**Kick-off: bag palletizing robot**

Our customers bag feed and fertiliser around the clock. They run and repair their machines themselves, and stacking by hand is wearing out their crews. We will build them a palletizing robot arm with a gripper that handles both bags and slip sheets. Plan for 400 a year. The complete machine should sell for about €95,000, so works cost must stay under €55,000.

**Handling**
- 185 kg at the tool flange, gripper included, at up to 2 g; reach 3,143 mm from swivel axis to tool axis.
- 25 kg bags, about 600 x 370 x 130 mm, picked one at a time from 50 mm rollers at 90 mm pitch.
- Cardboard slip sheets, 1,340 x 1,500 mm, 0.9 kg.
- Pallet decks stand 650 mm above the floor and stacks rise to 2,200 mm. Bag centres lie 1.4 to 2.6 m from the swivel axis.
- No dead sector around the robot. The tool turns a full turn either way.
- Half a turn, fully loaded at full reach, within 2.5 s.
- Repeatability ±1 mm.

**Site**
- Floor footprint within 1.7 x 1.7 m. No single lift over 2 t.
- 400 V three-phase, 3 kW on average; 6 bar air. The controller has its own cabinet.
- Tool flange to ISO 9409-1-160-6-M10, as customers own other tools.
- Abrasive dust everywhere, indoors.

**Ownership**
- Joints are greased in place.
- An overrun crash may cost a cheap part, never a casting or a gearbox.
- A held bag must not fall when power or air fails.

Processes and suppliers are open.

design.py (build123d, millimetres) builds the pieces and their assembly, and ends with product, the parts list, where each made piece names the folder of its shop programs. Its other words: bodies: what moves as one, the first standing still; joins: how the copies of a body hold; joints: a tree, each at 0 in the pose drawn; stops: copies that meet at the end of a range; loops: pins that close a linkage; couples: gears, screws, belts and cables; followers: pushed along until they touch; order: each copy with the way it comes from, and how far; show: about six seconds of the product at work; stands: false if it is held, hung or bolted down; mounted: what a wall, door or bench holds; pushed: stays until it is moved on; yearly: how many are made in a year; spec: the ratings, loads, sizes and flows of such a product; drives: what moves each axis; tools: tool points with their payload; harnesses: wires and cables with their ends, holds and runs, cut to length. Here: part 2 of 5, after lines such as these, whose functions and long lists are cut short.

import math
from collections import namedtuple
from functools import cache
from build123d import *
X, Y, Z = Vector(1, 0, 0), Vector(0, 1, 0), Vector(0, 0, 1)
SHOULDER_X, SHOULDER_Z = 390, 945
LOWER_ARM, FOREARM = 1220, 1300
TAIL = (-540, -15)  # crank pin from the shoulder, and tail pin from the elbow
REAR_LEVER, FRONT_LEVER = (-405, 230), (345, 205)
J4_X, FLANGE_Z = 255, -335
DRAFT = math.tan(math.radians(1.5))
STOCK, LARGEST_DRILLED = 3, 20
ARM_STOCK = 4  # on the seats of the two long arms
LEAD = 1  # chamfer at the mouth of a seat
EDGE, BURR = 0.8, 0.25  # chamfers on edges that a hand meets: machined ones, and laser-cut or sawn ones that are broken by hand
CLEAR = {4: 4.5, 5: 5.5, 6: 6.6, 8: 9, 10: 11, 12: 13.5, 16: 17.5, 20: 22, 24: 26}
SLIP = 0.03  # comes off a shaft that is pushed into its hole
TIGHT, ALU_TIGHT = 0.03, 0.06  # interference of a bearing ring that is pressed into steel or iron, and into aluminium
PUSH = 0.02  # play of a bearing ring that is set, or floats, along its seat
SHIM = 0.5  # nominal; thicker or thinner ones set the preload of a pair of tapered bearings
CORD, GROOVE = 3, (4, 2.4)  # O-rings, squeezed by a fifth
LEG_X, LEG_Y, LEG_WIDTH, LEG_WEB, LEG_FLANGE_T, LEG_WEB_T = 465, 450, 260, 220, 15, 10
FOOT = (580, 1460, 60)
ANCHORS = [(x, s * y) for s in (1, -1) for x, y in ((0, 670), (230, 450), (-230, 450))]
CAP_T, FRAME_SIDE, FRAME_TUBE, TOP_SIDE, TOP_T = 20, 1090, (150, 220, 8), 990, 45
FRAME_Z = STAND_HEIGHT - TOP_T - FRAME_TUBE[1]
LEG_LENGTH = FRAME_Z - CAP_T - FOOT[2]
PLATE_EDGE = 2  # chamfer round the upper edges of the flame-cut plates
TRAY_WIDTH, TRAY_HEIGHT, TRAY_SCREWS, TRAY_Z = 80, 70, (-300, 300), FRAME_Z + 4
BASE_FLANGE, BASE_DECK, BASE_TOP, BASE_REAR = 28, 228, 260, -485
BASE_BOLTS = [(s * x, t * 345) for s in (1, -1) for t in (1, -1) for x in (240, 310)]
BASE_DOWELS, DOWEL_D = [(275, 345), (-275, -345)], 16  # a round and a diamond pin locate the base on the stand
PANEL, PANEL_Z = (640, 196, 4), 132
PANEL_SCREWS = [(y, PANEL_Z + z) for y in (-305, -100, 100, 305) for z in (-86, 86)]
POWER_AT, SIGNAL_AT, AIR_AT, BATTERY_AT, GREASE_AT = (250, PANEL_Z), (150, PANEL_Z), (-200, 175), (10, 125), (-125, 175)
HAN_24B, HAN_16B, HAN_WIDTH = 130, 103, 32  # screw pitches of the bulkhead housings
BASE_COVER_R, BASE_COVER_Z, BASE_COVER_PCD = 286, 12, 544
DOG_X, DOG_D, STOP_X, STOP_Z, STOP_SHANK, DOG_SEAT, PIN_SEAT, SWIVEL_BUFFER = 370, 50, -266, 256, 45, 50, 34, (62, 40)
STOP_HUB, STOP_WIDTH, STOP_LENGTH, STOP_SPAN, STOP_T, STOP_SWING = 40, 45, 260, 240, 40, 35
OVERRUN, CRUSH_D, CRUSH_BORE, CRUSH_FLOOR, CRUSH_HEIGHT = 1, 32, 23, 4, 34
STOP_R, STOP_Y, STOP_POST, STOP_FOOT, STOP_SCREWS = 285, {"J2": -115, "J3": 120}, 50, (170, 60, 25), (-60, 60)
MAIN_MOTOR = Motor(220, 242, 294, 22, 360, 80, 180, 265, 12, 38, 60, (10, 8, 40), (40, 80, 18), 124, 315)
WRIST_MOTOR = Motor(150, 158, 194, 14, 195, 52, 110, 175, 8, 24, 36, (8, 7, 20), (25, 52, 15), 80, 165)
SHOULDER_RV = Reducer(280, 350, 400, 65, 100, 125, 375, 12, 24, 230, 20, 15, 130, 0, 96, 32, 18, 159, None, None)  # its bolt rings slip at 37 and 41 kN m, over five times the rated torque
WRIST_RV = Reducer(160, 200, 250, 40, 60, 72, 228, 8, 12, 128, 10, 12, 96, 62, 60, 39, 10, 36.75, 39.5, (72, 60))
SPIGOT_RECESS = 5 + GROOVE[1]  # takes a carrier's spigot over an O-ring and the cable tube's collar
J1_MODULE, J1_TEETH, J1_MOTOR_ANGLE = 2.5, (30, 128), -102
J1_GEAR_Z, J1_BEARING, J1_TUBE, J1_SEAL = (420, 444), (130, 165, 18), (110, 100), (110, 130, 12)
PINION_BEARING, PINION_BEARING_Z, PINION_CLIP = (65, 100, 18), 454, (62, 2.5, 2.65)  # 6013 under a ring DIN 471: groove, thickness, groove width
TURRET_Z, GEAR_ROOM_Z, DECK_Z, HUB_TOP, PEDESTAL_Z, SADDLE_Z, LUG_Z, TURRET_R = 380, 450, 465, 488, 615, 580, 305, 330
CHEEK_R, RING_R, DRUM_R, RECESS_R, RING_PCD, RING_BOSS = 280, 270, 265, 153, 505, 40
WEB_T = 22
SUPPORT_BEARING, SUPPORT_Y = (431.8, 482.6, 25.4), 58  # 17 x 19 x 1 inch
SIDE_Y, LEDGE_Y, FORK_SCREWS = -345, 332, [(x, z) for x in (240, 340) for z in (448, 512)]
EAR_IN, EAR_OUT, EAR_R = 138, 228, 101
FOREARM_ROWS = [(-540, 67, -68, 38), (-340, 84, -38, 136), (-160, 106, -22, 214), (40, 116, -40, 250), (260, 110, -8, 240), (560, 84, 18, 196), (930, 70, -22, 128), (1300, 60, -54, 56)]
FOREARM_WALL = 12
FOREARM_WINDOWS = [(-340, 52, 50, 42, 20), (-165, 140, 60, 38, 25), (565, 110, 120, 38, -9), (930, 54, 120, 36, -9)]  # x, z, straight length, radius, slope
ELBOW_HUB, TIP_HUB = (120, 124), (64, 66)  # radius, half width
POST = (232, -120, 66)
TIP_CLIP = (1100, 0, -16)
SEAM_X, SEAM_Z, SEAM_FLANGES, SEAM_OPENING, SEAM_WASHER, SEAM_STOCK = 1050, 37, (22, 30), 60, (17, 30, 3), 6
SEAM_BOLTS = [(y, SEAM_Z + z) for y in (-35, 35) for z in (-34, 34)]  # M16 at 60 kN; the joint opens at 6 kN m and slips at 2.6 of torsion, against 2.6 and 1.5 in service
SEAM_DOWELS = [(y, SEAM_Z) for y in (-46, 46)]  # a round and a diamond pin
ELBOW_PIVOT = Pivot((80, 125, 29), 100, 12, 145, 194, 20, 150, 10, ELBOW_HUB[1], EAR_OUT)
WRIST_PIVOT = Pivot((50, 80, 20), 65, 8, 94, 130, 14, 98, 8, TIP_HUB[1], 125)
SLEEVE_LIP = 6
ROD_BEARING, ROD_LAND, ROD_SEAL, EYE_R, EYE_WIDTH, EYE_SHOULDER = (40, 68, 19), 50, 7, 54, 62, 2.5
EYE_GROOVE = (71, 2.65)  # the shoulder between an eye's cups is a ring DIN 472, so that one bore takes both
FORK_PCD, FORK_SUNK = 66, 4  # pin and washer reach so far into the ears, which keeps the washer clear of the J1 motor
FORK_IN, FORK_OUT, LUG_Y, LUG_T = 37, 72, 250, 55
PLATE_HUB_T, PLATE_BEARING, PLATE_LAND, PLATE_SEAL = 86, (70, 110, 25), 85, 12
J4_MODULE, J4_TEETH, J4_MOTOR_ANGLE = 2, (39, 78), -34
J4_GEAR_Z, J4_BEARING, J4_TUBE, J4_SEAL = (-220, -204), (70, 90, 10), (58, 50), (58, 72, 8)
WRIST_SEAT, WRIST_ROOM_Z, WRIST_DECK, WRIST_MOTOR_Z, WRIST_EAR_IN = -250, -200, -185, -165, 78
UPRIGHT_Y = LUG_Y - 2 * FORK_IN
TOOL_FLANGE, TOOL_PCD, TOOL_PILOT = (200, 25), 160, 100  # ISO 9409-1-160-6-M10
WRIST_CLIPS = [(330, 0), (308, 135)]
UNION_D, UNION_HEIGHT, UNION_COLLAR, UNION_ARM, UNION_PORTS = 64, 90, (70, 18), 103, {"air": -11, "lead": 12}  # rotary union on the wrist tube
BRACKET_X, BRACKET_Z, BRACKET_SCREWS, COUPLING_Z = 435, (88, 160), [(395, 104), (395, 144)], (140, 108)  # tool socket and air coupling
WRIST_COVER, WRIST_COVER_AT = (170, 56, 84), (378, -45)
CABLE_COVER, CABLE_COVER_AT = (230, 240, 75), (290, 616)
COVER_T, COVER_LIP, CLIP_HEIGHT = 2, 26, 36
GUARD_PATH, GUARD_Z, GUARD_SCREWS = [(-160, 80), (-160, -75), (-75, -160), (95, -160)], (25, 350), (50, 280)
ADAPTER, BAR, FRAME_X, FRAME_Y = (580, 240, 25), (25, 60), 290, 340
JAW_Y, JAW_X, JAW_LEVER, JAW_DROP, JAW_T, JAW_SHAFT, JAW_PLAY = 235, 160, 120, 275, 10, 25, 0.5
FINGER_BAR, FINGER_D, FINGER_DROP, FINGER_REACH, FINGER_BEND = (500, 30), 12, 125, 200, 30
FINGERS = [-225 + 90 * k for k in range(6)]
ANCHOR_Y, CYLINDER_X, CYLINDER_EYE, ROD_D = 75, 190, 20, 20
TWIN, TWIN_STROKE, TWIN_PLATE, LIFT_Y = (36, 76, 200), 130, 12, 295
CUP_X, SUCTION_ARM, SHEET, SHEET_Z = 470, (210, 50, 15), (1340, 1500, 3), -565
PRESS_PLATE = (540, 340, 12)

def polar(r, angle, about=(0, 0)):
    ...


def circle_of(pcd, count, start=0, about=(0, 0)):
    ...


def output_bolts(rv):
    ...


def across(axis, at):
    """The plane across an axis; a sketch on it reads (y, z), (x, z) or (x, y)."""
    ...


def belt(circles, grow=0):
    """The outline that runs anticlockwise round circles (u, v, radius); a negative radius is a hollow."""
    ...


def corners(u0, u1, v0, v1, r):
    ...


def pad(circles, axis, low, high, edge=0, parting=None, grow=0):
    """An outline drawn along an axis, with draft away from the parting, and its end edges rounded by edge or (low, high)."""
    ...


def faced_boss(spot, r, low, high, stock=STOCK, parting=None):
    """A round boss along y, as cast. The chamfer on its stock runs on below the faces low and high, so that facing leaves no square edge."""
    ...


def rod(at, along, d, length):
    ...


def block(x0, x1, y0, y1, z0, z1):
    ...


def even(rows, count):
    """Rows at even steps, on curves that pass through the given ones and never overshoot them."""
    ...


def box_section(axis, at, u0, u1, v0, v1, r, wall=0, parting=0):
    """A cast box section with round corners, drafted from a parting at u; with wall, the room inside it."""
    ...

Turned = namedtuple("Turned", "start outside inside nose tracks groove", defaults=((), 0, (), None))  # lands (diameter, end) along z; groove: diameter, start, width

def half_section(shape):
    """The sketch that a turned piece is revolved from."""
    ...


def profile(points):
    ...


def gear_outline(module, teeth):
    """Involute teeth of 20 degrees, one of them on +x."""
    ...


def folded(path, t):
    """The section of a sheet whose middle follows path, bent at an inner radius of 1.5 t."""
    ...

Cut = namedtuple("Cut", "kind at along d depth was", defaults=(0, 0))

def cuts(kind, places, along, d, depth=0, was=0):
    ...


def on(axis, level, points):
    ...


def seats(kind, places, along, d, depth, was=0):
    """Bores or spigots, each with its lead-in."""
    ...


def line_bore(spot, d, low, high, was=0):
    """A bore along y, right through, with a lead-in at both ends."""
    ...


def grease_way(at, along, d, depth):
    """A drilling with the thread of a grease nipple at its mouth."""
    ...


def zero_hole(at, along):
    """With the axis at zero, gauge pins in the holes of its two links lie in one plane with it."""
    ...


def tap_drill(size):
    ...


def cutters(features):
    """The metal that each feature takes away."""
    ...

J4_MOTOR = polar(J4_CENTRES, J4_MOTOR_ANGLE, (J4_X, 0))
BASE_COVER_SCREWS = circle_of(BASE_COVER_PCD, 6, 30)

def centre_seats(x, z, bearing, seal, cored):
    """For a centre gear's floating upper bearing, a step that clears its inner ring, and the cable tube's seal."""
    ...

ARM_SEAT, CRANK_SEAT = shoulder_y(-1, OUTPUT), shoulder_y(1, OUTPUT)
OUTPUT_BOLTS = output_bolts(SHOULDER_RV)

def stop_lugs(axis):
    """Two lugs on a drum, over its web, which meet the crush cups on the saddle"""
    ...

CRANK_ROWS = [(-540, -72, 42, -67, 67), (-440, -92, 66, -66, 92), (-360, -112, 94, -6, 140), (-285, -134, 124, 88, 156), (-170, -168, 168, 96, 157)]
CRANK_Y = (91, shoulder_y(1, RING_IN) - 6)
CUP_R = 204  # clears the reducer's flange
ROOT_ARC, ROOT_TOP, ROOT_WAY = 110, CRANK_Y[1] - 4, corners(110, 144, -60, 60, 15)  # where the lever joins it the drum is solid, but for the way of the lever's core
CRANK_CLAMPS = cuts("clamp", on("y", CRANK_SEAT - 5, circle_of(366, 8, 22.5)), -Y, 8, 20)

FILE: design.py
CRANK_LEFT = [*cuts("face", [(0, CRANK_SEAT, 0)], -Y, 310, was=100), *seats("bore", [(0, CRANK_SEAT, 0)], -Y, SHOULDER_RV.spigot, WEB_T + 4, was=120),
              *cuts("hole", on("y", CRANK_SEAT, OUTPUT_BOLTS), -Y, CLEAR[SHOULDER_RV.out_bolt], WEB_T + 4), *cuts("face", on("y", FORK_OUT, [TAIL]), -Y, 84)]
# The journal is milled, and its bearing picked to fit: the lever would swing through a grinding wheel
CRANK_RIGHT = [*cuts("face", [(0, CRANK_SEAT - WEB_T, 0)], Y, 310, was=100), *cuts("spigot", [(0, SUPPORT_Y - 6, 0)], Y, SUPPORT_BEARING[0] + 2 * TIGHT, SUPPORT_BEARING[2] + 7),
               *cuts("face", on("y", -FORK_OUT, [TAIL]), Y, 84)]
FORK_BORE = line_bore(TAIL, ROD_LAND, -FORK_OUT, FORK_OUT)
FORK_TAPS = cuts("tap", on("y", FORK_OUT, circle_of(FORK_PCD, 4, 45, TAIL)), -Y, 6, 16)
CRANK_DRILLED = [*FORK_TAPS, *zero_hole((DRUM_R, CRANK_Y[1] - 14, 0), -X)]


def fork_gap(up, wall=0):
    """The room that the drive rod swings in between two ears; it leaves upward from the crank, and downward from the tail."""
    outline = [(-90, -130, 20), (42, -130, 20), (86, -52, -24), (230, 32, 20), (230, 170, 20), (-90, 170, 20)] if up > 0 else \
              [(-90, -170, 20), (230, -170, 20), (230, -32, 20), (86, 52, -24), (42, 130, 20), (-90, 130, 20)]
    return pad([(TAIL[0] + x, TAIL[1] + z, r) for x, z, r in outline], "y", -FORK_IN - wall, FORK_IN + wall, grow=wall)


def crank_sections(wall=0):
    return [across("x", x) * Face(belt(corners(y0 + 1.5 * wall, y1 - wall, z0 + wall, z1 - wall, 22 - wall))) for x, z0, z1, y0, y1 in even(CRANK_ROWS, 9)]


@cache
def crank_outside():
    seat, back = SUPPORT_BEARING[0] / 2, CRANK_SEAT - WEB_T
    with BuildPart() as crank:
        with BuildSketch() as section:
            Polygon((0, back - STOCK), (145, back - STOCK), (160, SUPPORT_Y - 6), (seat - 3, SUPPORT_Y - 6), (seat + STOCK, SUPPORT_Y - 2), (seat + STOCK + 1, SUPPORT_Y + 20),
                    (seat + 8, SUPPORT_Y + 22), (seat + 8, CRANK_Y[0]), (DRUM_R, CRANK_Y[0]), (DRUM_R, CRANK_Y[1]), (0, CRANK_Y[1]), align=None)
            fillet([v for v in section.vertices() if v.X > DRUM_R - 1], 3)
        revolve(axis=Axis.Y)
        loft(crank_sections())
        add(pad([(*TAIL, 62)], "y", -FORK_OUT + 2, FORK_OUT - 2, 10))
        fillet(crank.edges(Select.NEW), 10)
        add(pad([(*TAIL, 40)], "y", -FORK_OUT - STOCK, FORK_OUT + STOCK))
        add(stop_lugs("J3"))
    return crank.part


@cache
def crank_rooms():
    """The cup round the reducer, the hollow lever and the fork's gap."""
    with BuildPart() as cup:
        with BuildSketch():
            Polygon((0, -10), (60, -10), (60, CRANK_SEAT + STOCK), (145, CRANK_SEAT + STOCK), (160, CRANK_SEAT - 5), (CUP_R - 8, CRANK_SEAT - 5), (CUP_R, CRANK_SEAT + 3), (CUP_R, CRANK_Y[0] + 12),
                    (DRUM_R - 16, CRANK_Y[0] + 12), (DRUM_R - 11, CRANK_Y[0] + 17), (DRUM_R - 10, CRANK_Y[1] + 30), (0, CRANK_Y[1] + 30), align=None)
        revolve(axis=Axis.Y)
        with BuildSketch(Plane.XY.rotated((0, 180 - ROOT_ARC / 2, 0))):
            Polygon((CUP_R, CRANK_Y[0]), (DRUM_R, CRANK_Y[0]), (DRUM_R, ROOT_TOP), (CUP_R + 2, ROOT_TOP), (CUP_R, CRANK_Y[0] + 12), align=None)
        revolve(axis=Axis.Y, revolution_arc=ROOT_ARC, mode=Mode.SUBTRACT)
    with BuildPart() as lever:
        loft(crank_sections(10))
        add(pad([(0, 0, DRUM_R - 5)], "y", 0, 200), mode=Mode.SUBTRACT)
        add(pad(ROOT_WAY, "x", -DRUM_R - 15, 30 - CUP_R))
        add(fork_gap(1, 14), mode=Mode.SUBTRACT)
        add(block(-700, TAIL[0] + 90, -200, 200, -200, 200), mode=Mode.SUBTRACT)
        add(cup.part)
    return [lever.part, fork_gap(1)]


def make_crank():
    with BuildPart() as crank:
        add(crank_outside())
        add(crank_rooms(), mode=Mode.SUBTRACT)
        add(cutters(CRANK_CLAMPS + CRANK_LEFT + CRANK_RIGHT + FORK_BORE + CRANK_DRILLED), mode=Mode.SUBTRACT)
    return crank.part


# ---------------------------------------------------------------- forearm, rods and elbow plate

POST_PCD = 66
Hub = namedtuple("Hub", "spot r half land bore")  # land: the radius of its machined faces
FOREARM_HUBS, TIP = [Hub((0, 0), *ELBOW_HUB, 102, ELBOW_PIVOT.sleeve), Hub(TAIL, 62, FORK_OUT, 40, ROD_LAND)], Hub((FOREARM, 0), *TIP_HUB, 55, WRIST_PIVOT.sleeve)
FOREARM_CLAMPS = [cut for s in (1, -1) for cut in cuts("clamp", on("y", s * ELBOW_HUB[1], [(-250, 40), (-250, 130), (400, 90), (400, 170), (770, 50), (770, 115)]),
                                                       Y * -s, CLEAR[6], 70)]  # screw it to the table
FOREARM_DRILLED = [*FORK_TAPS, *cuts("tap", on("y", POST[1], circle_of(POST_PCD, 4, 45, POST[::2])), Y, 6, 12),
                   *cuts("hole", on("x", SEAM_X, SEAM_BOLTS), -X, CLEAR[16], SEAM_FLANGES[0] + 1), *seats("ream", on("x", SEAM_X, SEAM_DOWELS), -X, 12, SEAM_FLANGES[0] + 2)]
TIP_JOINT = [*cuts("tap", on("x", SEAM_X, SEAM_BOLTS), X, 16, SEAM_FLANGES[1] + 4), *seats("ream", on("x", SEAM_X, SEAM_DOWELS), X, 12, 15)]
TIP_DRILLED = cuts("tap", [TIP_CLIP], -Z, 8, 13)


def hub_face(hub, side):
    return cuts("face", on("y", side * hub.half, [hub.spot]), Y * -side, 2 * hub.land + 8, was=hub.bore - 4 * ARM_STOCK)


def hub_bore(hub):
    return line_bore(hub.spot, hub.bore, -hub.half, hub.half, hub.bore - 3 * ARM_STOCK)


def hub_cuts(*hubs):
    return [cut for hub in hubs for cut in hub_face(hub, 1) + hub_face(hub, -1) + hub_bore(hub)]


def hub_boss(hub):
    return pad([(*hub.spot, hub.r)], "y", 2 - hub.half, hub.half - 2, 6, 0).fuse(faced_boss(hub.spot, hub.land, -hub.half, hub.half, ARM_STOCK))


def hub_core(hub):
    return pad([(*hub.spot, hub.bore / 2 - ARM_STOCK)], "y", -hub.half - 30, hub.half + 30)


def forearm_sections(wall=0):
    return [box_section("x", x, -half, half, z0, z1, 26, wall) for x, half, z0, z1 in even(FOREARM_ROWS, 20)]


def seam_core():
    """The harness's way through the two flanges."""
    return rod((SEAM_X - SEAM_FLANGES[1] - 2, 0, SEAM_Z), X, SEAM_OPENING, 2 * SEAM_FLANGES[1] + 4)


def seam_as_cast(side):
    """The two planes that end a casting beyond the joint, with stock and draft."""
    return [Plane((SEAM_X + side * SEAM_STOCK, 0, 0), z_dir=(-side, s * DRAFT, 0)) for s in (1, -1)]


@cache
def forearm_outside():
    with BuildPart() as arm:
        loft(forearm_sections())
        for plane in seam_as_cast(1):
            split(bisect_by=plane)
        add([hub_boss(hub) for hub in FOREARM_HUBS])
        add(pad([(*POST[::2], 46)], "y", POST[1], POST[1] + 25, (2, 0), 0))
    return arm.part


def window_ends(window):
    x, z, length, r, slope = window
    return [(*polar(s * length / 2, slope, (x, z)), r) for s in (-1, 1)]


@cache
def forearm_room():
    with BuildPart() as room:
        loft(forearm_sections(FOREARM_WALL))
        add([block(x0, x1, -200, 200, -200, 200) for x0, x1 in ((-700, TAIL[0] + 110), (SEAM_X - SEAM_FLANGES[0], FOREARM + 1))], mode=Mode.SUBTRACT)
        add([pad([(0, 0, 96)], "y", low, high, 6) for low, high in ((-200, -72), (72, 200))], mode=Mode.SUBTRACT)
        add(pad([(-150, -150, 40), (150, -150, 40), (150, 20, 40), (-150, 20, 40)], "y", -62, 62, 20))  # the harness comes in under the elbow
        add(pad(corners(TAIL[0] + 200, TAIL[0] + 242, -50, 0, 8), "y", -FORK_IN, FORK_IN))  # ends the floor bluntly at the fork's gap
        add(pad([(*POST[::2], 23)], "y", POST[1] - 20, POST[1] + 35))
        add([pad(window_ends(window), "y", -150, 150) for window in FOREARM_WINDOWS])
        add(seam_core())
    return room.part


def make_forearm():
    with BuildPart() as arm:
        add(forearm_outside())
        add([forearm_room(), fork_gap(-1)], mode=Mode.SUBTRACT)
        split(bisect_by=across("x", SEAM_X), keep=Keep.BOTTOM)
        add(cutters(FOREARM_CLAMPS + hub_cuts(*FOREARM_HUBS) + FOREARM_DRILLED), mode=Mode.SUBTRACT)
    return arm.part


def tip_outside():
    with BuildPart() as tip:
        loft(forearm_sections())
        for plane in seam_as_cast(-1):
            split(bisect_by=plane)
        add(hub_boss(TIP))
    return tip.part


def tip_room():
    with BuildPart() as room:
        loft(forearm_sections(FOREARM_WALL))
        add(pad([(TIP_CLIP[0], 0, 25), (FOREARM - 98, 0, 25)], "z", 20, 150))  # the harness leaves over the hub
        split(bisect_by=across("x", SEAM_X + SEAM_FLANGES[1]))
        add([pad([(*TIP.spot, TIP.r - 2)], "y", -200, 200), pad([(*TIP_CLIP[:2], 14)], "z", -60, TIP_CLIP[2], (0, 3))], mode=Mode.SUBTRACT)
        add(seam_core())
    return room.part


def make_forearm_tip():
    with BuildPart() as tip:
        add(tip_outside())
        add(tip_room(), mode=Mode.SUBTRACT)
        split(bisect_by=across("x", SEAM_X))
        add(cutters(hub_cuts(TIP) + TIP_JOINT + TIP_DRILLED), mode=Mode.SUBTRACT)
    return tip.part


# Centres; depth and width of the shank, its distance from the eyes, and how far it stands off their line: so the rear rod clears the J3 motor
Rod = namedtuple("Rod", "length depth width taper offset")
RODS = {"drive": Rod(LOWER_ARM, 64, 46, 220, 0), "rear": Rod(LOWER_ARM, 40, 44, 270, 25), "front": Rod(FOREARM, 44, 44, 220, 0)}


def eye_cuts(length, side):
    places, inward = [(x, 0, side * EYE_WIDTH / 2) for x in (0, length)], Z * -side
    bore = ROD_BEARING[1] - ALU_TIGHT
    through = [*cuts("bore", places, inward, bore, EYE_WIDTH + 0.5, was=56), *cuts("groove", [(x, 0, EYE_GROOVE[1] / 2) for x in (0, length)], inward, *EYE_GROOVE)]
    return [*cuts("face", places, inward, 2 * EYE_R + 8, was=40), *cuts("lead", places, inward, bore, LEAD), *through * (side > 0)]


def eye_grease(length):
    """Grease goes through the gap of the circlip to the small ends of both bearings"""
    return [cut for x in (0, length) for cut in grease_way((x, -EYE_R, 0), Y, 4, EYE_R - ROD_BEARING[1] / 2 + 1)]


def rod_clamps(size):
    """Holes that screw the casting to the table"""
    return cuts("clamp", [(x, -size.offset / 2, size.width / 2) for end in (80, 130) for x in (end, size.length - end)], -Z, CLEAR[6], size.width + 1)

def rod_outside(size):
    length, depth, width, taper, offset = size
    r, (low, high) = EYE_R - 7, (s * (depth / 2 + 600) - offset for s in (-1, 1))
    with BuildPart() as link:
        add(pad([(0, 0, r), (taper, low, -600), (length - taper, low, -600), (length, 0, r), (length - taper, high, -600), (taper, high, -600)], "z", -width / 2, width / 2, 13, 0))
        add([pad([(x, 0, EYE_R)], "z", -EYE_WIDTH / 2 - STOCK, EYE_WIDTH / 2 + STOCK, 6, 0) for x in (0, length)])
    return link.part


def rod_rooms(length):
    return [pad([(x, 0, 31)], "z", -60, 60, 0, 0) for x in (0, length)]


def make_rod(size):
    with BuildPart() as link:
        add(rod_outside(size))
        add(rod_rooms(size.length), mode=Mode.SUBTRACT)
        add(cutters(rod_clamps(size) + eye_cuts(size.length, 1) + eye_cuts(size.length, -1) + eye_grease(size.length)), mode=Mode.SUBTRACT)
    return link.part


def make_drive_rod():
    return make_rod(RODS["drive"])


def make_rear_rod():
    return make_rod(RODS["rear"])


def make_front_rod():
    return make_rod(RODS["front"])


PLATE_MID, PLATE_SEAT = LUG_Y + LUG_T / 2, 38
PLATE_WINDOWS = [[(-105, 80, 16), (-45, 130, 16), (-45, 196, 16), (-290, 188, 16)], [(95, 95, 16), (205, 198, 16), (35, 198, 16), (35, 135, 16)]]
PLATE_CLAMPS = cuts("clamp", on("y", LUG_Y + 6, [(-330, 240), (240, 240), (-5, 240), (-125, 20), (125, 20)]), Y, CLEAR[6], LUG_T)  # screw it to the table
PLATE_RIGHT = [*cuts("face", [(0, LUG_Y, 0)], Y, 190), *cuts("face", on("y", LUG_Y, [REAR_LEVER, FRONT_LEVER]), Y, 100),
               *seats("bore", [(0, LUG_Y, 0)], Y, PLATE_BEARING[1] - ALU_TIGHT, PLATE_SEAT, was=96)]
PLATE_LEFT = [*cuts("face", [(0, LUG_Y + PLATE_HUB_T, 0)], -Y, 190), *cuts("face", on("y", LUG_Y + LUG_T, [REAR_LEVER, FRONT_LEVER]), -Y, 100),
              *seats("bore", [(0, LUG_Y + PLATE_HUB_T, 0)], -Y, PLATE_BEARING[1] - ALU_TIGHT, PLATE_SEAT, was=96),
              *cuts("lead", on("y", LUG_Y + LUG_T, [REAR_LEVER, FRONT_LEVER]), -Y, ROD_BEARING[0], LEAD), *cuts("tap", on("y", LUG_Y + PLATE_HUB_T, circle_of(138, 4, 45)), -Y, 6, 14)]
PLATE_PINS = seats("bore", on("y", LUG_Y, [REAR_LEVER, FRONT_LEVER]), Y, ROD_BEARING[0], LUG_T + STOCK + 1)


def elbow_plate_outside():
    with BuildPart() as plate:
        add(pad([(0, 0, 112), (*FRONT_LEVER, 62), (*REAR_LEVER, 62)], "y", LUG_Y + 6, LUG_Y + LUG_T - 6, 10, PLATE_MID))
        add(faced_boss((0, 0), 86, LUG_Y, LUG_Y + PLATE_HUB_T, parting=PLATE_MID))
        fillet(plate.edges(Select.NEW), 5)
        add([faced_boss(spot, 44, LUG_Y, LUG_Y + LUG_T, parting=PLATE_MID) for spot in (REAR_LEVER, FRONT_LEVER)])
        fillet(plate.edges(Select.NEW), 5)
    return plate.part


def elbow_plate_rooms():
    return [pad(outline, "y", LUG_Y - 30, LUG_Y + PLATE_HUB_T + 30, 0, PLATE_MID) for outline in ([(0, 0, 51)], *PLATE_WINDOWS)]


def make_elbow_plate():
    with BuildPart() as plate:
        add(elbow_plate_outside())
        add(elbow_plate_rooms(), mode=Mode.SUBTRACT)
        add(cutters(PLATE_CLAMPS + PLATE_RIGHT + PLATE_LEFT + PLATE_PINS), mode=Mode.SUBTRACT)
    return plate.part


# ---------------------------------------------------------------- wrist housing

WRIST_COVER_SCREWS = [(WRIST_COVER_AT[0] + x, WRIST_COVER_AT[1] + s * (WRIST_COVER[0] + COVER_LIP + 4) / 2) for s in (1, -1) for x in (-24, 24)]
WRIST_UNDERSIDE = [*cuts("face", [(J4_X, 0, WRIST_SEAT)], Z, WRIST_RV.flange + 14, was=100), *seats("bore", [(J4_X, 0, WRIST_SEAT)], Z, WRIST_RV.body, 13, was=176),
                   *centre_seats(J4_X, WRIST_ROOM_Z, J4_BEARING, J4_SEAL, 62),
                   *cuts("tap", on("z", WRIST_SEAT, circle_of(WRIST_RV.pcd, WRIST_RV.bolts, 0, (J4_X, 0))), Z, 8, 18)]
WRIST_TOPSIDE = [*cuts("face", [(*J4_MOTOR, WRIST_MOTOR_Z)], -Z, 206), *seats("bore", [(*J4_MOTOR, WRIST_MOTOR_Z)], -Z, WRIST_MOTOR.pilot, 6, was=90),
                 *cuts("tap", on("z", WRIST_MOTOR_Z, circle_of(WRIST_MOTOR.pcd, 4, 45 + J4_MOTOR_ANGLE, J4_MOTOR)), -Z, 8, 19)]
WRIST_OUTLET = (*polar(72, 220, (J4_X, 0)), WRIST_DECK)  # grease comes in through the tool flange and leaves here
EAR_WALL = [(38, -86, 20), (135, -215, 8)]  # between the ears
UPRIGHT_IN = UPRIGHT_Y - LUG_T + 3
WRIST_BORE = line_bore((0, 0), WRIST_PIVOT.land, -WRIST_PIVOT.ear, WRIST_PIVOT.ear)
UNION_SCREW = (J4_X - UNION_ARM, 0, WRIST_DECK)
WRIST_DRILLED = [*cuts("tap", [WRIST_OUTLET], -Z, 10, 19), *cuts("tap", [UNION_SCREW], -Z, 6, 14), *zero_hole((J4_X - 140, 0, WRIST_SEAT + 18), X), *cuts("tap", on("y", UPRIGHT_IN, BRACKET_SCREWS), Y, 6, 14),
                 *cuts("tap", on("y", UPRIGHT_IN, WRIST_CLIPS), Y, 8, 14), *cuts("tap", on("y", UPRIGHT_Y - 3, WRIST_COVER_SCREWS), -Y, 6, 13)]


def wrist_side_cuts(side):
    lug = on("y", UPRIGHT_Y if side > 0 else UPRIGHT_Y - LUG_T, [FRONT_LEVER])
    taps = on("y", side * WRIST_PIVOT.ear, circle_of(WRIST_PIVOT.pcd, 6))
    return [*cuts("face", [(0, side * WRIST_PIVOT.ear, 0)], Y * -side, 140), *cuts("face", lug, Y * -side, 90),
            *cuts("tap", taps, Y * -side, 8, 19), *cuts("hole", taps, Y * -side, tap_drill(8), WRIST_PIVOT.ear - WRIST_EAR_IN + 1),
            *seats("bore", lug * (side > 0), -Y, ROD_BEARING[0], LUG_T + STOCK + 1)]


@cache
def wrist_outside():
    ear = [(0, 0, 72), (140, -215, 30), (215, -212, 28)]
    with BuildPart() as wrist:
        add(pad([(J4_X, 0, 140), (*J4_MOTOR, 104), (402, 136, 30), (290, 136, 30)], "z", WRIST_SEAT + 3, WRIST_DECK, 8))
        add([pad([(J4_X, 0, 127)], "z", WRIST_SEAT - STOCK, WRIST_ROOM_Z), pad([(J4_X, 0, 52)], "z", WRIST_ROOM_Z, WRIST_DECK + 7, (0, 4))])
        add(pad([(*polar(84, J4_MOTOR_ANGLE + 45 + 90 * k, J4_MOTOR), 17) for k in range(4)], "z", -200, WRIST_MOTOR_Z + STOCK))
        for s in (1, -1):
            add(pad(ear, "y", *sorted((s * WRIST_EAR_IN, s * (WRIST_PIVOT.ear - 3))), 6))
            fillet(wrist.edges(Select.NEW), 10)
            add(pad([(0, 0, 65)], "y", *sorted((s * 100, s * (WRIST_PIVOT.ear + STOCK)))))
            add(pad([(14, -82, 8), (96, -164, 8), (168, -164, 8), (82, -32, 8)], "y", *sorted((s * 102, s * 140)), 6), mode=Mode.SUBTRACT)
            fillet(wrist.edges(Select.NEW), 3)
        add(pad(EAR_WALL, "y", -90, 90))
        fillet(wrist.edges(Select.NEW), 12)
        for x, z in ((50, -118), (88, -160)):
            add(pad([(x - 14, z - 11, 6), (x, z, 6)], "y", -88, 88))
            fillet(wrist.edges(Select.NEW), 5)
        add(pad([(285, -215, 26), (408, -215, 26), (408, 130, 26), (*FRONT_LEVER, 52), (285, 130, 26)], "y", UPRIGHT_Y - LUG_T + 3, UPRIGHT_Y - 3, 8))
        fillet(wrist.edges(Select.NEW), 10)
        add(pad([(*FRONT_LEVER, 40)], "y", UPRIGHT_Y - LUG_T - STOCK, UPRIGHT_Y + STOCK))
        add(pad(corners(278, 416, -228, -166, 14), "y", UPRIGHT_Y - 38, UPRIGHT_Y + 10, 8), mode=Mode.SUBTRACT)
    return wrist.part


@cache
def wrist_room():
    """The gear room"""
    with BuildPart() as room:
        add(pad([(J4_X, 0, 90)], "z", WRIST_SEAT - 30, WRIST_ROOM_Z, (0, 4)))
        add(pad([(J4_X, 0, 32)], "z", WRIST_SEAT, -130))
        add(pad([(*J4_MOTOR, 47)], "z", J4_GEAR_Z[0] - 3, -130, (3, 0)))
    return room.part


def make_wrist_housing():
    with BuildPart() as wrist:
        add(wrist_outside())
        add(wrist_room(), mode=Mode.SUBTRACT)
        add(cutters(WRIST_UNDERSIDE + WRIST_TOPSIDE + wrist_side_cuts(1) + wrist_side_cuts(-1) + WRIST_BORE + WRIST_DRILLED), mode=Mode.SUBTRACT)
    return wrist.part


# ---------------------------------------------------------------- turned pieces

def turned(shape, features=(), sunk=()):
    """A piece revolved about z, with its drilled holes and the countersinks of those in sunk."""
    with BuildPart() as piece:
        revolve(half_section(shape), Axis.Z)
        if features or sunk:
            add(cutters([*features, *sunk]), mode=Mode.SUBTRACT)
        for cut in sunk:
            r = countersink(cut) / 2
            add(Solid.make_cone(r + 1, 1, r, Plane(cut.at - cut.along, z_dir=cut.along)), mode=Mode.SUBTRACT)
    return piece.part


def countersink(cut):
    return 2.24 * next(size for size, d in CLEAR.items() if d == cut.d)  # ISO 10642


def journal_lands(pivot, shim=0):
    shoulder = shim + pivot.ear - pivot.hub - SLEEVE_LIP + pivot.seal + 1
    return [(pivot.cap, 0), (pivot.land - SLIP, shoulder), (pivot.bearing[0] - PUSH, shoulder + pivot.bearing[2] + 1)]


def cap_holes(pivot, t):
    return cuts("hole", on("z", -t, circle_of(pivot.pcd, 6)), Z, CLEAR[pivot.bolt], t + 1)


def sleeve_shape(pivot, land):
    seat = pivot.seal + 1 + pivot.bearing[2] - SLEEVE_LIP
    return Turned(-SLEEVE_LIP, [(pivot.sleeve + 12, 0), (pivot.sleeve + 0.08, seat + land)], [(pivot.bearing[1] - TIGHT, seat), (pivot.bearing[1] - 10, seat + land)])


def pin_shape(head, length, *shoulder):
    return Turned(-8, [(head, 0), *shoulder, (ROD_BEARING[0] - PUSH, length - 1)])


def spacer(bearing, *lands, nose=0):
    """With a nose, a lip seal runs on its last land."""
    return Turned(0, list(lands), [(bearing[0] + 0.05, lands[-1][1])], nose, [len(lands) - 1] * bool(nose))


def trunnion_grease(shape):
    """From the middle of the cap to the room behind the bearing, drilled from both ends."""
    half = (shape.outside[-1][1] - shape.start) / 2 + 1
    return [*cuts("hole", [(0, 0, shape.outside[-1][1])], -Z, 8, half), *grease_way((0, 0, shape.start), Z, 8, half)]


def end_tap(shape, size, depth, far=True):
    return cuts("tap", [(0, 0, shape.outside[-1][1] if far else shape.start)], -Z if far else Z, size, depth)


STUB_T = 18
STUB_SHOULDER = EAR_OUT - LUG_Y - PLATE_SEAT + PLATE_BEARING[2]
STUB_END = EAR_OUT - LUG_Y - PLATE_HUB_T + PLATE_SEAT - PLATE_BEARING[2]
ELBOW_TRUNNION = Turned(-ELBOW_PIVOT.cap_t, journal_lands(ELBOW_PIVOT, SHIM), nose=5, tracks=[1])
WRIST_TRUNNION = Turned(-WRIST_PIVOT.cap_t, journal_lands(WRIST_PIVOT, SHIM), nose=4, tracks=[1])
ELBOW_SHAFT = Turned(STUB_END + 1, [(PLATE_BEARING[0] - PUSH, STUB_SHOULDER), (PLATE_LAND, -STUB_T), *journal_lands(ELBOW_PIVOT)], nose=5, tracks=[1, 3])
SHAFT_INLET = (Vector(*polar(ELBOW_PIVOT.cap / 2, 210), -STUB_T / 2), Vector(polar(1, 210)))  # in the flange's rim, where the front rod never comes
SHAFT_GREASE = [*cuts("hole", [(0, 0, ELBOW_SHAFT.outside[-1][1])], -Z, 14, ELBOW_SHAFT.outside[-1][1] + STUB_T - 3), *grease_way(SHAFT_INLET[0], -SHAFT_INLET[1], 8, ELBOW_PIVOT.cap / 2 - 4)]
ELBOW_SLEEVE, WRIST_SLEEVE = sleeve_shape(ELBOW_PIVOT, 14), sleeve_shape(WRIST_PIVOT, 8)
# The pin screws are M16 of class 8.8, tightened to 170 N m: 80 kN at most, which bends end disc and washers with under 500 MPa
DISC_T, WASHER_T, PIN_SCREW = 20, 14, ("Pin screw", 16, 40)
END_DISC = Turned(0, [(84, DISC_T)], [(CLEAR[16], DISC_T)])
PLATE_CAP = Turned(-35, [(158, 0), (PLATE_BEARING[1] - 0.1, 4)], [(0, -25), (96, 4)])
PLATE_CAP_HOLES = cuts("hole", on("z", PLATE_CAP.start, circle_of(138, 4, 45)), Z, CLEAR[6], 1 - PLATE_CAP.start)
FORK_PIN, LUG_PIN = pin_shape(80, 2 * FORK_OUT - FORK_SUNK, (ROD_LAND - 1, FORK_SUNK)), pin_shape(56, 2 * FORK_IN + LUG_T)
PIN_WASHER = Turned(0, [(62, WASHER_T)], [(CLEAR[16], WASHER_T)])
# A fork pin's flange is screwed to one ear; its stepped washer clamps only sleeves and cones, and stands clear of the other ear
FORK_PIN_HOLES = cuts("hole", on("z", FORK_PIN.start, circle_of(FORK_PCD, 4, 45)), Z, CLEAR[6], 9)
FORK_WASHER = Turned(0, [(ROD_LAND - 1, FORK_SUNK + 2), (62, WASHER_T)], [(CLEAR[16], WASHER_T)])
STOP_DOG = Turned(-DOG_SEAT, [(STOP_SHANK + 0.06, 0), (DOG_D, LUG_Z - STOP_Z - 8)])
STOP_PIN = Turned(-PIN_SEAT, [(STOP_SHANK + 0.06, 0), (DOG_D - 0.2, STOP_T + 0.5), (60, STOP_T + 5)])
CRUSH_CUP = Turned(0, [(CRUSH_D, CRUSH_HEIGHT)], [(CLEAR[6], CRUSH_FLOOR), (CRUSH_BORE, CRUSH_HEIGHT)])
CONE_BACK = EYE_SHOULDER / 2 + ROD_BEARING[2]
SEAL_SPACER = spacer(ROD_BEARING, (64, 4.5), (ROD_LAND, FORK_IN - CONE_BACK), nose=3)  # its flange bears on the lug with 50 MPa
FORK_SLEEVE = spacer(ROD_BEARING, (ROD_LAND - SLIP, FORK_OUT - FORK_SUNK - CONE_BACK), nose=3)  # runs through the ear, whose inner face stays as cast
# Between two cones, and as long as the shoulder between their cups: it takes the screw's force, and is picked by length to set their preload
ROD_SPACER = ([(0, 0, ROD_LAND / 2)], EYE_SHOULDER, [[(0, 0, ROD_BEARING[0] / 2 + 0.2)]])  # outline, thickness and opening
PLATE_SPACER = spacer(PLATE_BEARING, (82, PLATE_HUB_T - 2 * PLATE_SEAT))
J1_TUBE_Z, J4_TUBE_Z = BASE_TOP - SPIGOT_RECESS - 19, FLANGE_Z + TOOL_FLANGE[1] - SPIGOT_RECESS - 8
SWIVEL_TUBE = Turned(0, [(J1_TUBE[0] + 2.08, 19), (128, 21.2), (J1_TUBE[0], 260)], [(J1_TUBE[1], 260)], 5.5, [2])  # its collar is caught under the carrier
WRIST_TUBE = Turned(0, [(J4_TUBE[0] + 1.06, 8), (68, 10.2), (J4_TUBE[0], 170)], [(J4_TUBE[1], 170)], 4, [2])
UNION_Z = J4_TUBE_Z + WRIST_TUBE.outside[-1][1]
FLANGE = Turned(0, [(TOOL_FLANGE[0], TOOL_FLANGE[1])], [(TOOL_PILOT, 6), (J4_TUBE[1] + 2, 9), (J4_TUBE[0] + 1, TOOL_FLANGE[1] - SPIGOT_RECESS), (WRIST_RV.spigot, TOOL_FLANGE[1])])
FLANGE_SUNK = cuts("hole", on("z", 0, output_bolts(WRIST_RV)), Z, CLEAR[WRIST_RV.out_bolt], TOOL_FLANGE[1] + 1)
TOOL_BOLTS, TOOL_DOWEL = circle_of(TOOL_PCD, 6, 30), (TOOL_PCD / 2, 0)
FLANGE_INLET = (Vector(*polar(TOOL_FLANGE[0] / 2, 120), 12), Vector(polar(1, 120)))
FLANGE_HOLES = [*cuts("tap", on("z", 0, TOOL_BOLTS), Z, 10, TOOL_FLANGE[1] + 4), *cuts("ream", on("z", 0, [TOOL_DOWEL]), Z, 10, 12),
                *cuts("ream", on("z", TOOL_FLANGE[1], [polar(*WRIST_RV.dowel)]), -Z, 6, 8), *zero_hole((-TOOL_FLANGE[0] / 2, 0, 12), X),
                Cut("hole", FLANGE_INLET[0], -FLANGE_INLET[1], 6, TOOL_FLANGE[0] / 2 - WRIST_RV.grease + 2), Cut("tap", FLANGE_INLET[0], -FLANGE_INLET[1], 10, 11),
                *cuts("hole", on("z", TOOL_FLANGE[1] - SPIGOT_RECESS, [polar(WRIST_RV.grease, 120)]), -Z, 5, 5)]
PINION_SHOULDER = PINION_BEARING_Z - PEDESTAL_Z
SWIVEL_PINION = Turned(J1_GEAR_Z[0] - 1 - PEDESTAL_Z, [(J1_MODULE * (J1_TEETH[0] + 2), PINION_SHOULDER), (PINION_BEARING[0] + 0.02, PINION_SHOULDER + PINION_BEARING[2] + 8), (60, -8)],
                       [(20, -80), (CLEAR[12], -MAIN_MOTOR.shaft_length), (MAIN_MOTOR.shaft, -8)], groove=(PINION_CLIP[0], PINION_SHOULDER + PINION_BEARING[2], PINION_CLIP[2]))
WRIST_PINION = Turned(J4_GEAR_Z[0] - WRIST_MOTOR_Z, [(J4_MODULE * (J4_TEETH[0] + 2), J4_GEAR_Z[1] + 1 - WRIST_MOTOR_Z), (50, -8)],
                      [(16, -45), (CLEAR[8], -WRIST_MOTOR.shaft_length), (WRIST_MOTOR.shaft, -8)])
GUARD_GAP = -GUARD_PATH[0][0] - COVER_T / 2 - MAIN_MOTOR.side / 2
GUARD_SPACER = Turned(0, [(14, GUARD_GAP)], [(CLEAR[6], GUARD_GAP)])
CABLE_POST = Turned(-6, [(86, 0), (43.8, 6), (22, 32)])
POST_HOLES = cuts("hole", on("z", -6, circle_of(POST_PCD, 4, 45)), Z, CLEAR[6], 7)
CENTRING_RING = Turned(-ADAPTER[2], [(TOOL_PILOT + 2.08, 0), (TOOL_PILOT - SLIP, 5)], [(70, 5)])
JAW_COLLAR = Turned(0, [(40, 12)], [(JAW_SHAFT + 0.1, 12)])
ANCHOR_GAP, JAW_GAP = FRAME_X - BAR[0] - CYLINDER_X - CYLINDER_EYE / 2 - 0.2, CYLINDER_X - JAW_X - JAW_T / 2 - CYLINDER_EYE / 2 - 0.2
JAW_STUD = Turned(0, [(38, JAW_GAP), (15.94, JAW_GAP + CYLINDER_EYE + 0.4)], [(CLEAR[8], JAW_GAP + CYLINDER_EYE + 0.4)])
ANCHOR_D = 25  # pressed through the side bar until it is flush; the cylinder's 88 N m bend its shank with 74 MPa
ANCHOR_STUD = Turned(-BAR[0], [(ANCHOR_D + 0.06, 0), (ANCHOR_D - 2, ANCHOR_GAP), (15.94, ANCHOR_GAP + CYLINDER_EYE + 0.4)])


def make_elbow_trunnion():
    return turned(ELBOW_TRUNNION, trunnion_grease(ELBOW_TRUNNION), cap_holes(ELBOW_PIVOT, ELBOW_PIVOT.cap_t))


def make_wrist_trunnion():
    return turned(WRIST_TRUNNION, trunnion_grease(WRIST_TRUNNION), cap_holes(WRIST_PIVOT, WRIST_PIVOT.cap_t))


def make_elbow_shaft():
    return turned(ELBOW_SHAFT, end_tap(ELBOW_SHAFT, 16, 30, far=False) + SHAFT_GREASE, cap_holes(ELBOW_PIVOT, STUB_T))


def make_elbow_sleeve():
    return turned(ELBOW_SLEEVE)


def make_wrist_sleeve():
    return turned(WRIST_SLEEVE)


def make_end_disc():
    return turned(END_DISC)


def make_plate_cap():
    return turned(PLATE_CAP, end_tap(PLATE_CAP, 10, 13, far=False), PLATE_CAP_HOLES)


def make_fork_pin():
    return turned(FORK_PIN, end_tap(FORK_PIN, 16, 32) + FORK_PIN_HOLES)


def make_fork_washer():
    return turned(FORK_WASHER)


def make_stop_dog():
    return turned(STOP_DOG)


def make_stop_pin():
    return turned(STOP_PIN)


def make_shoulder_buffer():
    return turned(CRUSH_CUP)


def make_lug_pin():
    return turned(LUG_PIN, end_tap(LUG_PIN, 16, 32))


def make_pin_washer():
    return turned(PIN_WASHER)


def make_seal_spacer():
    return turned(SEAL_SPACER)


def make_fork_sleeve():
    return turned(FORK_SLEEVE)


def make_rod_spacer():
    return flat_plate(*ROD_SPACER)


def make_plate_spacer():
    return turned(PLATE_SPACER)


def make_swivel_tube():
    return turned(SWIVEL_TUBE)


def make_wrist_tube():
    return turned(WRIST_TUBE)


def make_tool_flange():
    return turned(FLANGE, FLANGE_HOLES, FLANGE_SUNK)


def make_guard_spacer():
    return turned(GUARD_SPACER)


def make_cable_post():
    return turned(CABLE_POST, POST_HOLES + end_tap(CABLE_POST, 8, 14))


def make_centring_ring():
    return turned(CENTRING_RING)


def make_anchor_stud():
    return turned(ANCHOR_STUD, end_tap(ANCHOR_STUD, 8, 17))


def make_jaw_collar():
    return turned(JAW_COLLAR)


def make_jaw_stud():
    return turned(JAW_STUD)


def keyway_top(motor):
    return motor.shaft / 2 + 3.3  # DIN 6885


def pinion(shape, module, teeth, motor):
    with BuildPart() as gear:
        revolve(half_section(shape), Axis.Z)
        with BuildSketch(Plane.XY.offset(shape.start)):
            Circle(shape.outside[0][0])
            add(gear_outline(module, teeth), mode=Mode.SUBTRACT)
        extrude(amount=shape.outside[0][1] - shape.start, mode=Mode.SUBTRACT)
        add(block(0, keyway_top(motor), -motor.key[0] / 2, motor.key[0] / 2, 3 - motor.shaft_length, 0), mode=Mode.SUBTRACT)
        if shape.groove:
            d, low, width = shape.groove
            add(ring(d, d + 10, low, low + width), mode=Mode.SUBTRACT)
    return gear.part


def make_swivel_pinion():
    return pinion(SWIVEL_PINION, J1_MODULE, J1_TEETH[0], MAIN_MOTOR)


def make_wrist_pinion():
    return pinion(WRIST_PINION, J4_MODULE, J4_TEETH[0], WRIST_MOTOR)


# ---------------------------------------------------------------- sheet metal

Folded = namedtuple("Folded", "path t length holes windows", defaults=((),))  # holes: (leg, place on it, z, d); windows: (leg, place, z, width, length)


def hat(width, height, length):
    w, t, screw = width / 2, COVER_T, (width + COVER_LIP + 4) / 2
    return Folded([(-w - COVER_LIP, t / 2), (-w, t / 2), (-w, height), (w, height), (w, t / 2), (w + COVER_LIP, t / 2)], t, length,
                  [(leg, (x, t / 2), length / 2 + z, CLEAR[6]) for leg, x in ((0, -screw), (4, screw)) for z in (-24, 24)])


GUARD = Folded(GUARD_PATH, COVER_T, GUARD_Z[1] - GUARD_Z[0], [(leg, at, z - GUARD_Z[0], CLEAR[6]) for leg, at in ((0, (GUARD_PATH[0][0], 0)), (2, (0, GUARD_PATH[3][1]))) for z in GUARD_SCREWS],
               [(1, tuple((a + b) / 2 for a, b in zip(*GUARD_PATH[1:3])), 170, 84, 260)])
COUPLING_Y = UPRIGHT_IN - CLIP_HEIGHT
TOOL_BRACKET = Folded([(380, UPRIGHT_IN - COVER_T / 2), (BRACKET_X, UPRIGHT_IN - COVER_T / 2), (BRACKET_X, COUPLING_Y - 22)], COVER_T, BRACKET_Z[1] - BRACKET_Z[0],
                      [*((0, (x, UPRIGHT_IN - COVER_T / 2), z - BRACKET_Z[0], CLEAR[6]) for x, z in BRACKET_SCREWS), *((1, (BRACKET_X, COUPLING_Y), z - BRACKET_Z[0], 16.5) for z in COUPLING_Z)])
FORK_FROM, FORK_Z = -100, 480
FORK_BRACKET = Folded([(-80, 68), (-4, 68), (-4, -68), (-80, -68)], 8, 500, [(1, (-4, z - FORK_Z), x - FORK_FROM, CLEAR[12]) for x, z in FORK_SCREWS], [(1, (-4, 0), 245, 64, 110)])
CABLE_HAT, WRIST_HAT = hat(*CABLE_COVER), hat(*WRIST_COVER)


def leg_plane(sheet, leg, at, z):
    way = (Vector(sheet.path[leg + 1]) - Vector(sheet.path[leg])).normalized()
    return Plane((*at, z), x_dir=way, z_dir=way.cross(Z))


def bent(sheet):
    with BuildPart() as piece:
        extrude(folded(sheet.path, sheet.t), sheet.length, Z)
        ends = [piece.faces().sort_by_distance((*at, sheet.length / 2))[0] for at in (sheet.path[0], sheet.path[-1])]
        chamfer(ShapeList([*ends, *piece.faces().filter_by(Axis.Z)]).edges(), BURR)
        for leg, at, z, d in sheet.holes:
            with Locations(leg_plane(sheet, leg, at, z)):
                Cylinder(d / 2, 2 * sheet.t, mode=Mode.SUBTRACT)
        for leg, at, z, width, length in sheet.windows:
            with BuildSketch(leg_plane(sheet, leg, at, z)):
                RectangleRounded(width, length, 8)
            extrude(amount=sheet.t, both=True, mode=Mode.SUBTRACT)
            chamfer(piece.edges(Select.NEW), BURR)
    return piece.part


def make_motor_guard():
    return bent(GUARD)


def make_fork_bracket():
    return bent(FORK_BRACKET)


def make_tool_bracket():
    return bent(TOOL_BRACKET)


def make_cable_cover():
    return bent(CABLE_HAT)


def make_wrist_cover():
    return bent(WRIST_HAT)


def flat_plate(outline, t, openings=(), features=(), edges=(0, 0)):
    """edges: the chamfers round its underside and its top."""
    with BuildPart() as plate:
        with BuildSketch():
            add(Face(belt(outline)))
            for opening in openings:
                add(Face(belt(opening)), mode=Mode.SUBTRACT)
        extrude(amount=t)
        for end, size in zip((0, -1), edges):
            if size:
                chamfer(plate.faces().sort_by(Axis.Z)[end].outer_wire().edges(), size)
        if features:
            add(cutters(features), mode=Mode.SUBTRACT)
    return plate.part


def centred(width, height, r, at=(0, 0)):
    return corners(at[0] - width / 2, at[0] + width / 2, at[1] - height / 2, at[1] + height / 2, r)


def socket_screws(pitch):
    return [(s * HAN_WIDTH / 2, t * pitch / 2) for s in (-1, 1) for t in (-1, 1)]


BATTERY_SCREWS = [(x, y) for x in (-66, 66) for y in (-51, 51)]
PANEL_OUTLINE = centred(*PANEL[:2], 8, (0, PANEL_Z))
PANEL_OPENINGS = [centred(35, HAN_24B - 18, 3, POWER_AT), centred(35, HAN_16B - 17, 3, SIGNAL_AT), [(*BATTERY_AT, 10)], [(*AIR_AT, 8.25)], [(*GREASE_AT, 8.25)],
                  *([(*spot, CLEAR[6] / 2)] for spot in PANEL_SCREWS)]
PANEL_TAPS = cuts("tap", [(at[0] + x, at[1] + y, 0) for at, spots in ((POWER_AT, socket_screws(HAN_24B)), (SIGNAL_AT, socket_screws(HAN_16B)), (BATTERY_AT, BATTERY_SCREWS)) for x, y in spots], Z, 4, 7)
BASE_COVER = ([(0, 0, BASE_COVER_R)], COVER_T, [[(*spot, CLEAR[6] / 2)] for spot in BASE_COVER_SCREWS])
LEVER_OUTLINE = [(0, 0, STOP_HUB), (-STOP_WIDTH, STOP_WIDTH / 2 + 20, -20), (-STOP_LENGTH, 0, STOP_WIDTH / 2), (-STOP_WIDTH, -STOP_WIDTH / 2 - 20, -20)]
LEVER_BORE = seats("bore", [(0, 0, STOP_T)], -Z, DOG_D, STOP_T + 0.5)
BLOCK_BUFFER_Z = SHOULDER_Z - STOP_R - SADDLE_Z
BLOCK_HALF = [(STOP_FOOT[0] / 2, 0, 0), (STOP_FOOT[0] / 2 - 3, STOP_FOOT[2] - 3, 3), (STOP_POST / 2 + 15, STOP_FOOT[2] + 15, -15), (STOP_POST / 2 - 2, BLOCK_BUFFER_Z + CRUSH_D / 2 - 2, 2)]
BLOCK_OUTLINE = BLOCK_HALF + [(-x, y, r) for x, y, r in BLOCK_HALF[::-1]]
BLOCK_HOLES = [*cuts("hole", [(x, STOP_FOOT[2], STOP_FOOT[1] / 2) for x in STOP_SCREWS], -Y, CLEAR[20], STOP_FOOT[2] + 1),
               *(cut for s in (1, -1) for cut in cuts("tap", [(s * STOP_POST / 2, BLOCK_BUFFER_Z, STOP_FOOT[1] / 2)], X * -s, 6, 12))]


def make_base_cover():
    return flat_plate(*BASE_COVER)


def make_stop_lever():
    return flat_plate(LEVER_OUTLINE, STOP_T, features=LEVER_BORE)


def make_stop_block():
    return flat_plate(BLOCK_OUTLINE, STOP_FOOT[1], features=BLOCK_HOLES)


def make_connector_plate():
    return flat_plate(PANEL_OUTLINE, PANEL[2], PANEL_OPENINGS, PANEL_TAPS, edges=(BURR, BURR))


def shim_outlines(pivot):
    """Outline, thickness and openings of the shim under a trunnion's flange"""
    return [(0, 0, pivot.cap / 2)], SHIM, [[(0, 0, pivot.land / 2 + 0.5)], *([(*spot, CLEAR[pivot.bolt] / 2)] for spot in circle_of(pivot.pcd, 6))]


def make_elbow_shim():
    return flat_plate(*shim_outlines(ELBOW_PIVOT))


def make_wrist_shim():
    return flat_plate(*shim_outlines(WRIST_PIVOT))


# ---------------------------------------------------------------- stand

FOOT_OUTLINE, FOOT_HOLES = centred(*FOOT[:2], 10), cuts("hole", on("z", FOOT[2], ANCHORS), -Z, CLEAR[20], FOOT[2] + 1)
TOP_OUTLINE = centred(TOP_SIDE, TOP_SIDE, 10)
# The top is faced as a lone plate, and left bare under the base; its holes are tapped and reamed after welding
TOP_HOLES = [*cuts("tap", on("z", TOP_T, BASE_BOLTS), -Z, 20, TOP_T + 5), *seats("ream", on("z", TOP_T, BASE_DOWELS), -Z, DOWEL_D, 20)]
TRAY_HOLES = cuts("tap", [(x, FRAME_TUBE[0] / 2, TRAY_Z + 40 - FRAME_Z - FRAME_TUBE[1] / 2) for x in TRAY_SCREWS], -Y, 6, 11)
LEG_FLANGE, LEG_WEB_BAR, LEG_CAP = (LEG_LENGTH, LEG_WIDTH, LEG_FLANGE_T), (LEG_LENGTH, LEG_WEB_T, LEG_WEB), (280, 280, CAP_T)


def flat_bar(size, features=()):
    """A length of flat bar along x, about its middle."""
    with BuildPart() as bar:
        Box(*size)
        chamfer(bar.faces().filter_by(Axis.X).edges(), BURR)
        if features:
            add(cutters(features), mode=Mode.SUBTRACT)
    return bar.part

def round_bar(length, d, features=()):
    with BuildPart() as bar:
        with BuildSketch(Plane.YZ):
            Circle(d / 2)
        extrude(amount=length / 2, both=True)
        if features:
            add(cutters(features), mode=Mode.SUBTRACT)
    return bar.part


def make_foot_plate():
    return flat_plate(FOOT_OUTLINE, FOOT[2], features=FOOT_HOLES, edges=(0, PLATE_EDGE))


def make_top_plate():
    return flat_plate(TOP_OUTLINE, TOP_T, features=TOP_HOLES, edges=(0, PLATE_EDGE))


def make_leg_flange():
    return flat_bar(LEG_FLANGE)


def make_leg_web():
    return flat_bar(LEG_WEB_BAR)


def make_leg_cap():
    return flat_bar(LEG_CAP)


def make_frame_beam():
    width, height, wall = FRAME_TUBE
    with BuildPart() as beam:
        with BuildSketch(Plane.YZ):
            RectangleRounded(width, height, 2 * wall)
            RectangleRounded(width - 2 * wall, height - 2 * wall, wall, mode=Mode.SUBTRACT)
        extrude(amount=FRAME_SIDE / 2 + 1, both=True)
        for s in (1, -1):
            split(bisect_by=Plane((s * (FRAME_SIDE - width) / 2, 0, 0), z_dir=(-s, 1, 0)))
        add(cutters(TRAY_HOLES), mode=Mode.SUBTRACT)
    return beam.part


# ---------------------------------------------------------------- gripper

BAR_X = FRAME_X - BAR[0] / 2
FRAME_SCREWS, HOSE_CLIPS, PAIR = (-100, -40, 40, 100), (185, -185, -145), (-15, 15)
SIDE_BAR, END_BAR = (2 * FRAME_Y, *BAR), (2 * FRAME_X, *BAR)
VALVES, VALVES_X, VALVE_SCREWS, FEED_CLIP_X = (170, 70, 175), 165, (-40, 40), -90
ADAPTER_BORE = cuts("bore", [(0, 0, ADAPTER[2] / 2)], -Z, TOOL_PILOT + 2, ADAPTER[2] + 0.5)
ADAPTER_HOLES = [*cuts("ream", on("z", ADAPTER[2] / 2, [TOOL_DOWEL]), -Z, 10, 14),
                 *cuts("hole", on("z", ADAPTER[2] / 2, TOOL_BOLTS), -Z, CLEAR[10], ADAPTER[2] + 1),
                 *cuts("hole", [(s * BAR_X, y, ADAPTER[2] / 2) for s in (1, -1) for y in FRAME_SCREWS], -Z, CLEAR[8], ADAPTER[2] + 1)]
SIDE_BAR_HOLES = [*cuts("ream", [(s * JAW_Y, BAR[0] / 2, 0) for s in (1, -1)], -Y, 32, BAR[0] + 2), *cuts("tap", [(x, 0, BAR[1] / 2) for x in FRAME_SCREWS + HOSE_CLIPS], -Z, 8, 18),
                  *seats("ream", [(-ANCHOR_Y, -BAR[0] / 2, 0)], Y, ANCHOR_D, BAR[0] + 2), *cuts("tap", [(x, BAR[0] / 2, z) for x in (-LIFT_Y, 0, LIFT_Y) for z in PAIR], -Y, 8, BAR[0] + 3),
                  *(cut for s in (1, -1) for cut in cuts("tap", [(s * FRAME_Y, 0, z) for z in PAIR], X * -s, 8, 18))]
END_BAR_HOLES = [*cuts("hole", [*((s * BAR_X, BAR[0] / 2, z) for s in (1, -1) for z in PAIR), *((VALVES_X + x, BAR[0] / 2, 0) for x in VALVE_SCREWS)], -Y, CLEAR[8], BAR[0] + 1),
                 *cuts("tap", [(FEED_CLIP_X, 0, BAR[1] / 2)], -Z, 8, 14)]
JAW_OUTLINE = [(0, 0, 28), (0, -JAW_DROP, 28)]
JAW_OPENINGS = [[(0, 0, JAW_SHAFT / 2 + 0.15)], [(0, -JAW_LEVER, ROD_D / 2 + 0.15)], [(0, -JAW_DROP, FINGER_BAR[1] / 2 + 0.15)]]
JAW_AXLE, JAW_TIE = (2 * FRAME_X - 2, JAW_SHAFT), (2 * JAW_X + JAW_T, ROD_D)
JAW_TIE_HOLES = cuts("tap", [(JAW_TIE[0] / 2, 0, 0)], -X, 8, 22)
FINGER_HOLES = cuts("hole", [(x, 0, FINGER_BAR[1] / 2) for x in FINGERS], -Z, FINGER_D + 0.2, FINGER_BAR[1] + 1)
ARM_MID = FRAME_X + SUCTION_ARM[0] / 2
SUCTION_ARM_HOLES = [*cuts("hole", [(FRAME_X + TWIN[0] / 2 - ARM_MID, y, SUCTION_ARM[2] / 2) for y in (-8, 8)], -Z, CLEAR[6], SUCTION_ARM[2] + 1),
                     *cuts("tap", [(CUP_X - ARM_MID, 0, SUCTION_ARM[2] / 2)], -Z, 24, SUCTION_ARM[2] + 7)]
PRESS_X = FRAME_X - BAR[0] - TWIN[0] / 2
PRESS_SCREWS = [(s * PRESS_X, y) for s in (1, -1) for y in (-8, 8)]
PRESS_OUTLINE, PRESS_HOLES = centred(*PRESS_PLATE[:2], 30), cuts("hole", on("z", PRESS_PLATE[2], PRESS_SCREWS), -Z, CLEAR[6], PRESS_PLATE[2] + 1)


def make_adapter_plate():
    return flat_bar(ADAPTER, ADAPTER_BORE + ADAPTER_HOLES)


def make_side_bar():
    return flat_bar(SIDE_BAR, SIDE_BAR_HOLES)


def make_end_bar():
    return flat_bar(END_BAR, END_BAR_HOLES)


def make_suction_arm():
    return flat_bar(SUCTION_ARM, SUCTION_ARM_HOLES)


def make_press_plate():
    return flat_plate(PRESS_OUTLINE, PRESS_PLATE[2], features=PRESS_HOLES, edges=(EDGE, EDGE))


def make_jaw_arm():
    return flat_plate(JAW_OUTLINE, JAW_T, JAW_OPENINGS, edges=(BURR, BURR))


def make_jaw_shaft():
    return round_bar(*JAW_AXLE)


def make_jaw_tie():
    return round_bar(*JAW_TIE, JAW_TIE_HOLES)


def make_finger_bar():
    return round_bar(*FINGER_BAR, FINGER_HOLES)


def make_finger():
    with BuildPart() as finger:
        with BuildLine():
            FilletPolyline((0, 0, FINGER_BAR[1] / 2), (0, 0, -FINGER_DROP), (0, -FINGER_REACH, -FINGER_DROP), radius=FINGER_BEND)
        with BuildSketch(Plane.XY.offset(FINGER_BAR[1] / 2)):
            Circle(FINGER_D / 2)
        sweep()
    return finger.part


# ---------------------------------------------------------------- bought: servo motors

def ring(inner, outer, low, high):
    return Solid.revolve(profile([(inner / 2, low), (outer / 2, low), (outer / 2, high), (inner / 2, high)]), 360, Axis.Z)


def groove(d, low):
    return ring(d + CORD - GROOVE[0], d + CORD + GROOVE[0], low, low + GROOVE[1])


def motor_levels(m):
    """Where the lamination stack begins and ends, the rear bearing sits and the brake begins."""
    return round(0.18 * m.length), round(0.62 * m.length), round(0.72 * m.length), round(0.72 * m.length) + m.bearing[2]


def socket_x(m):
    return m.side / 2 + 24


def socket_y(m):
    return m.side / 6


def cap_screws(m):
    return circle_of(m.side - 22, 4, 45)
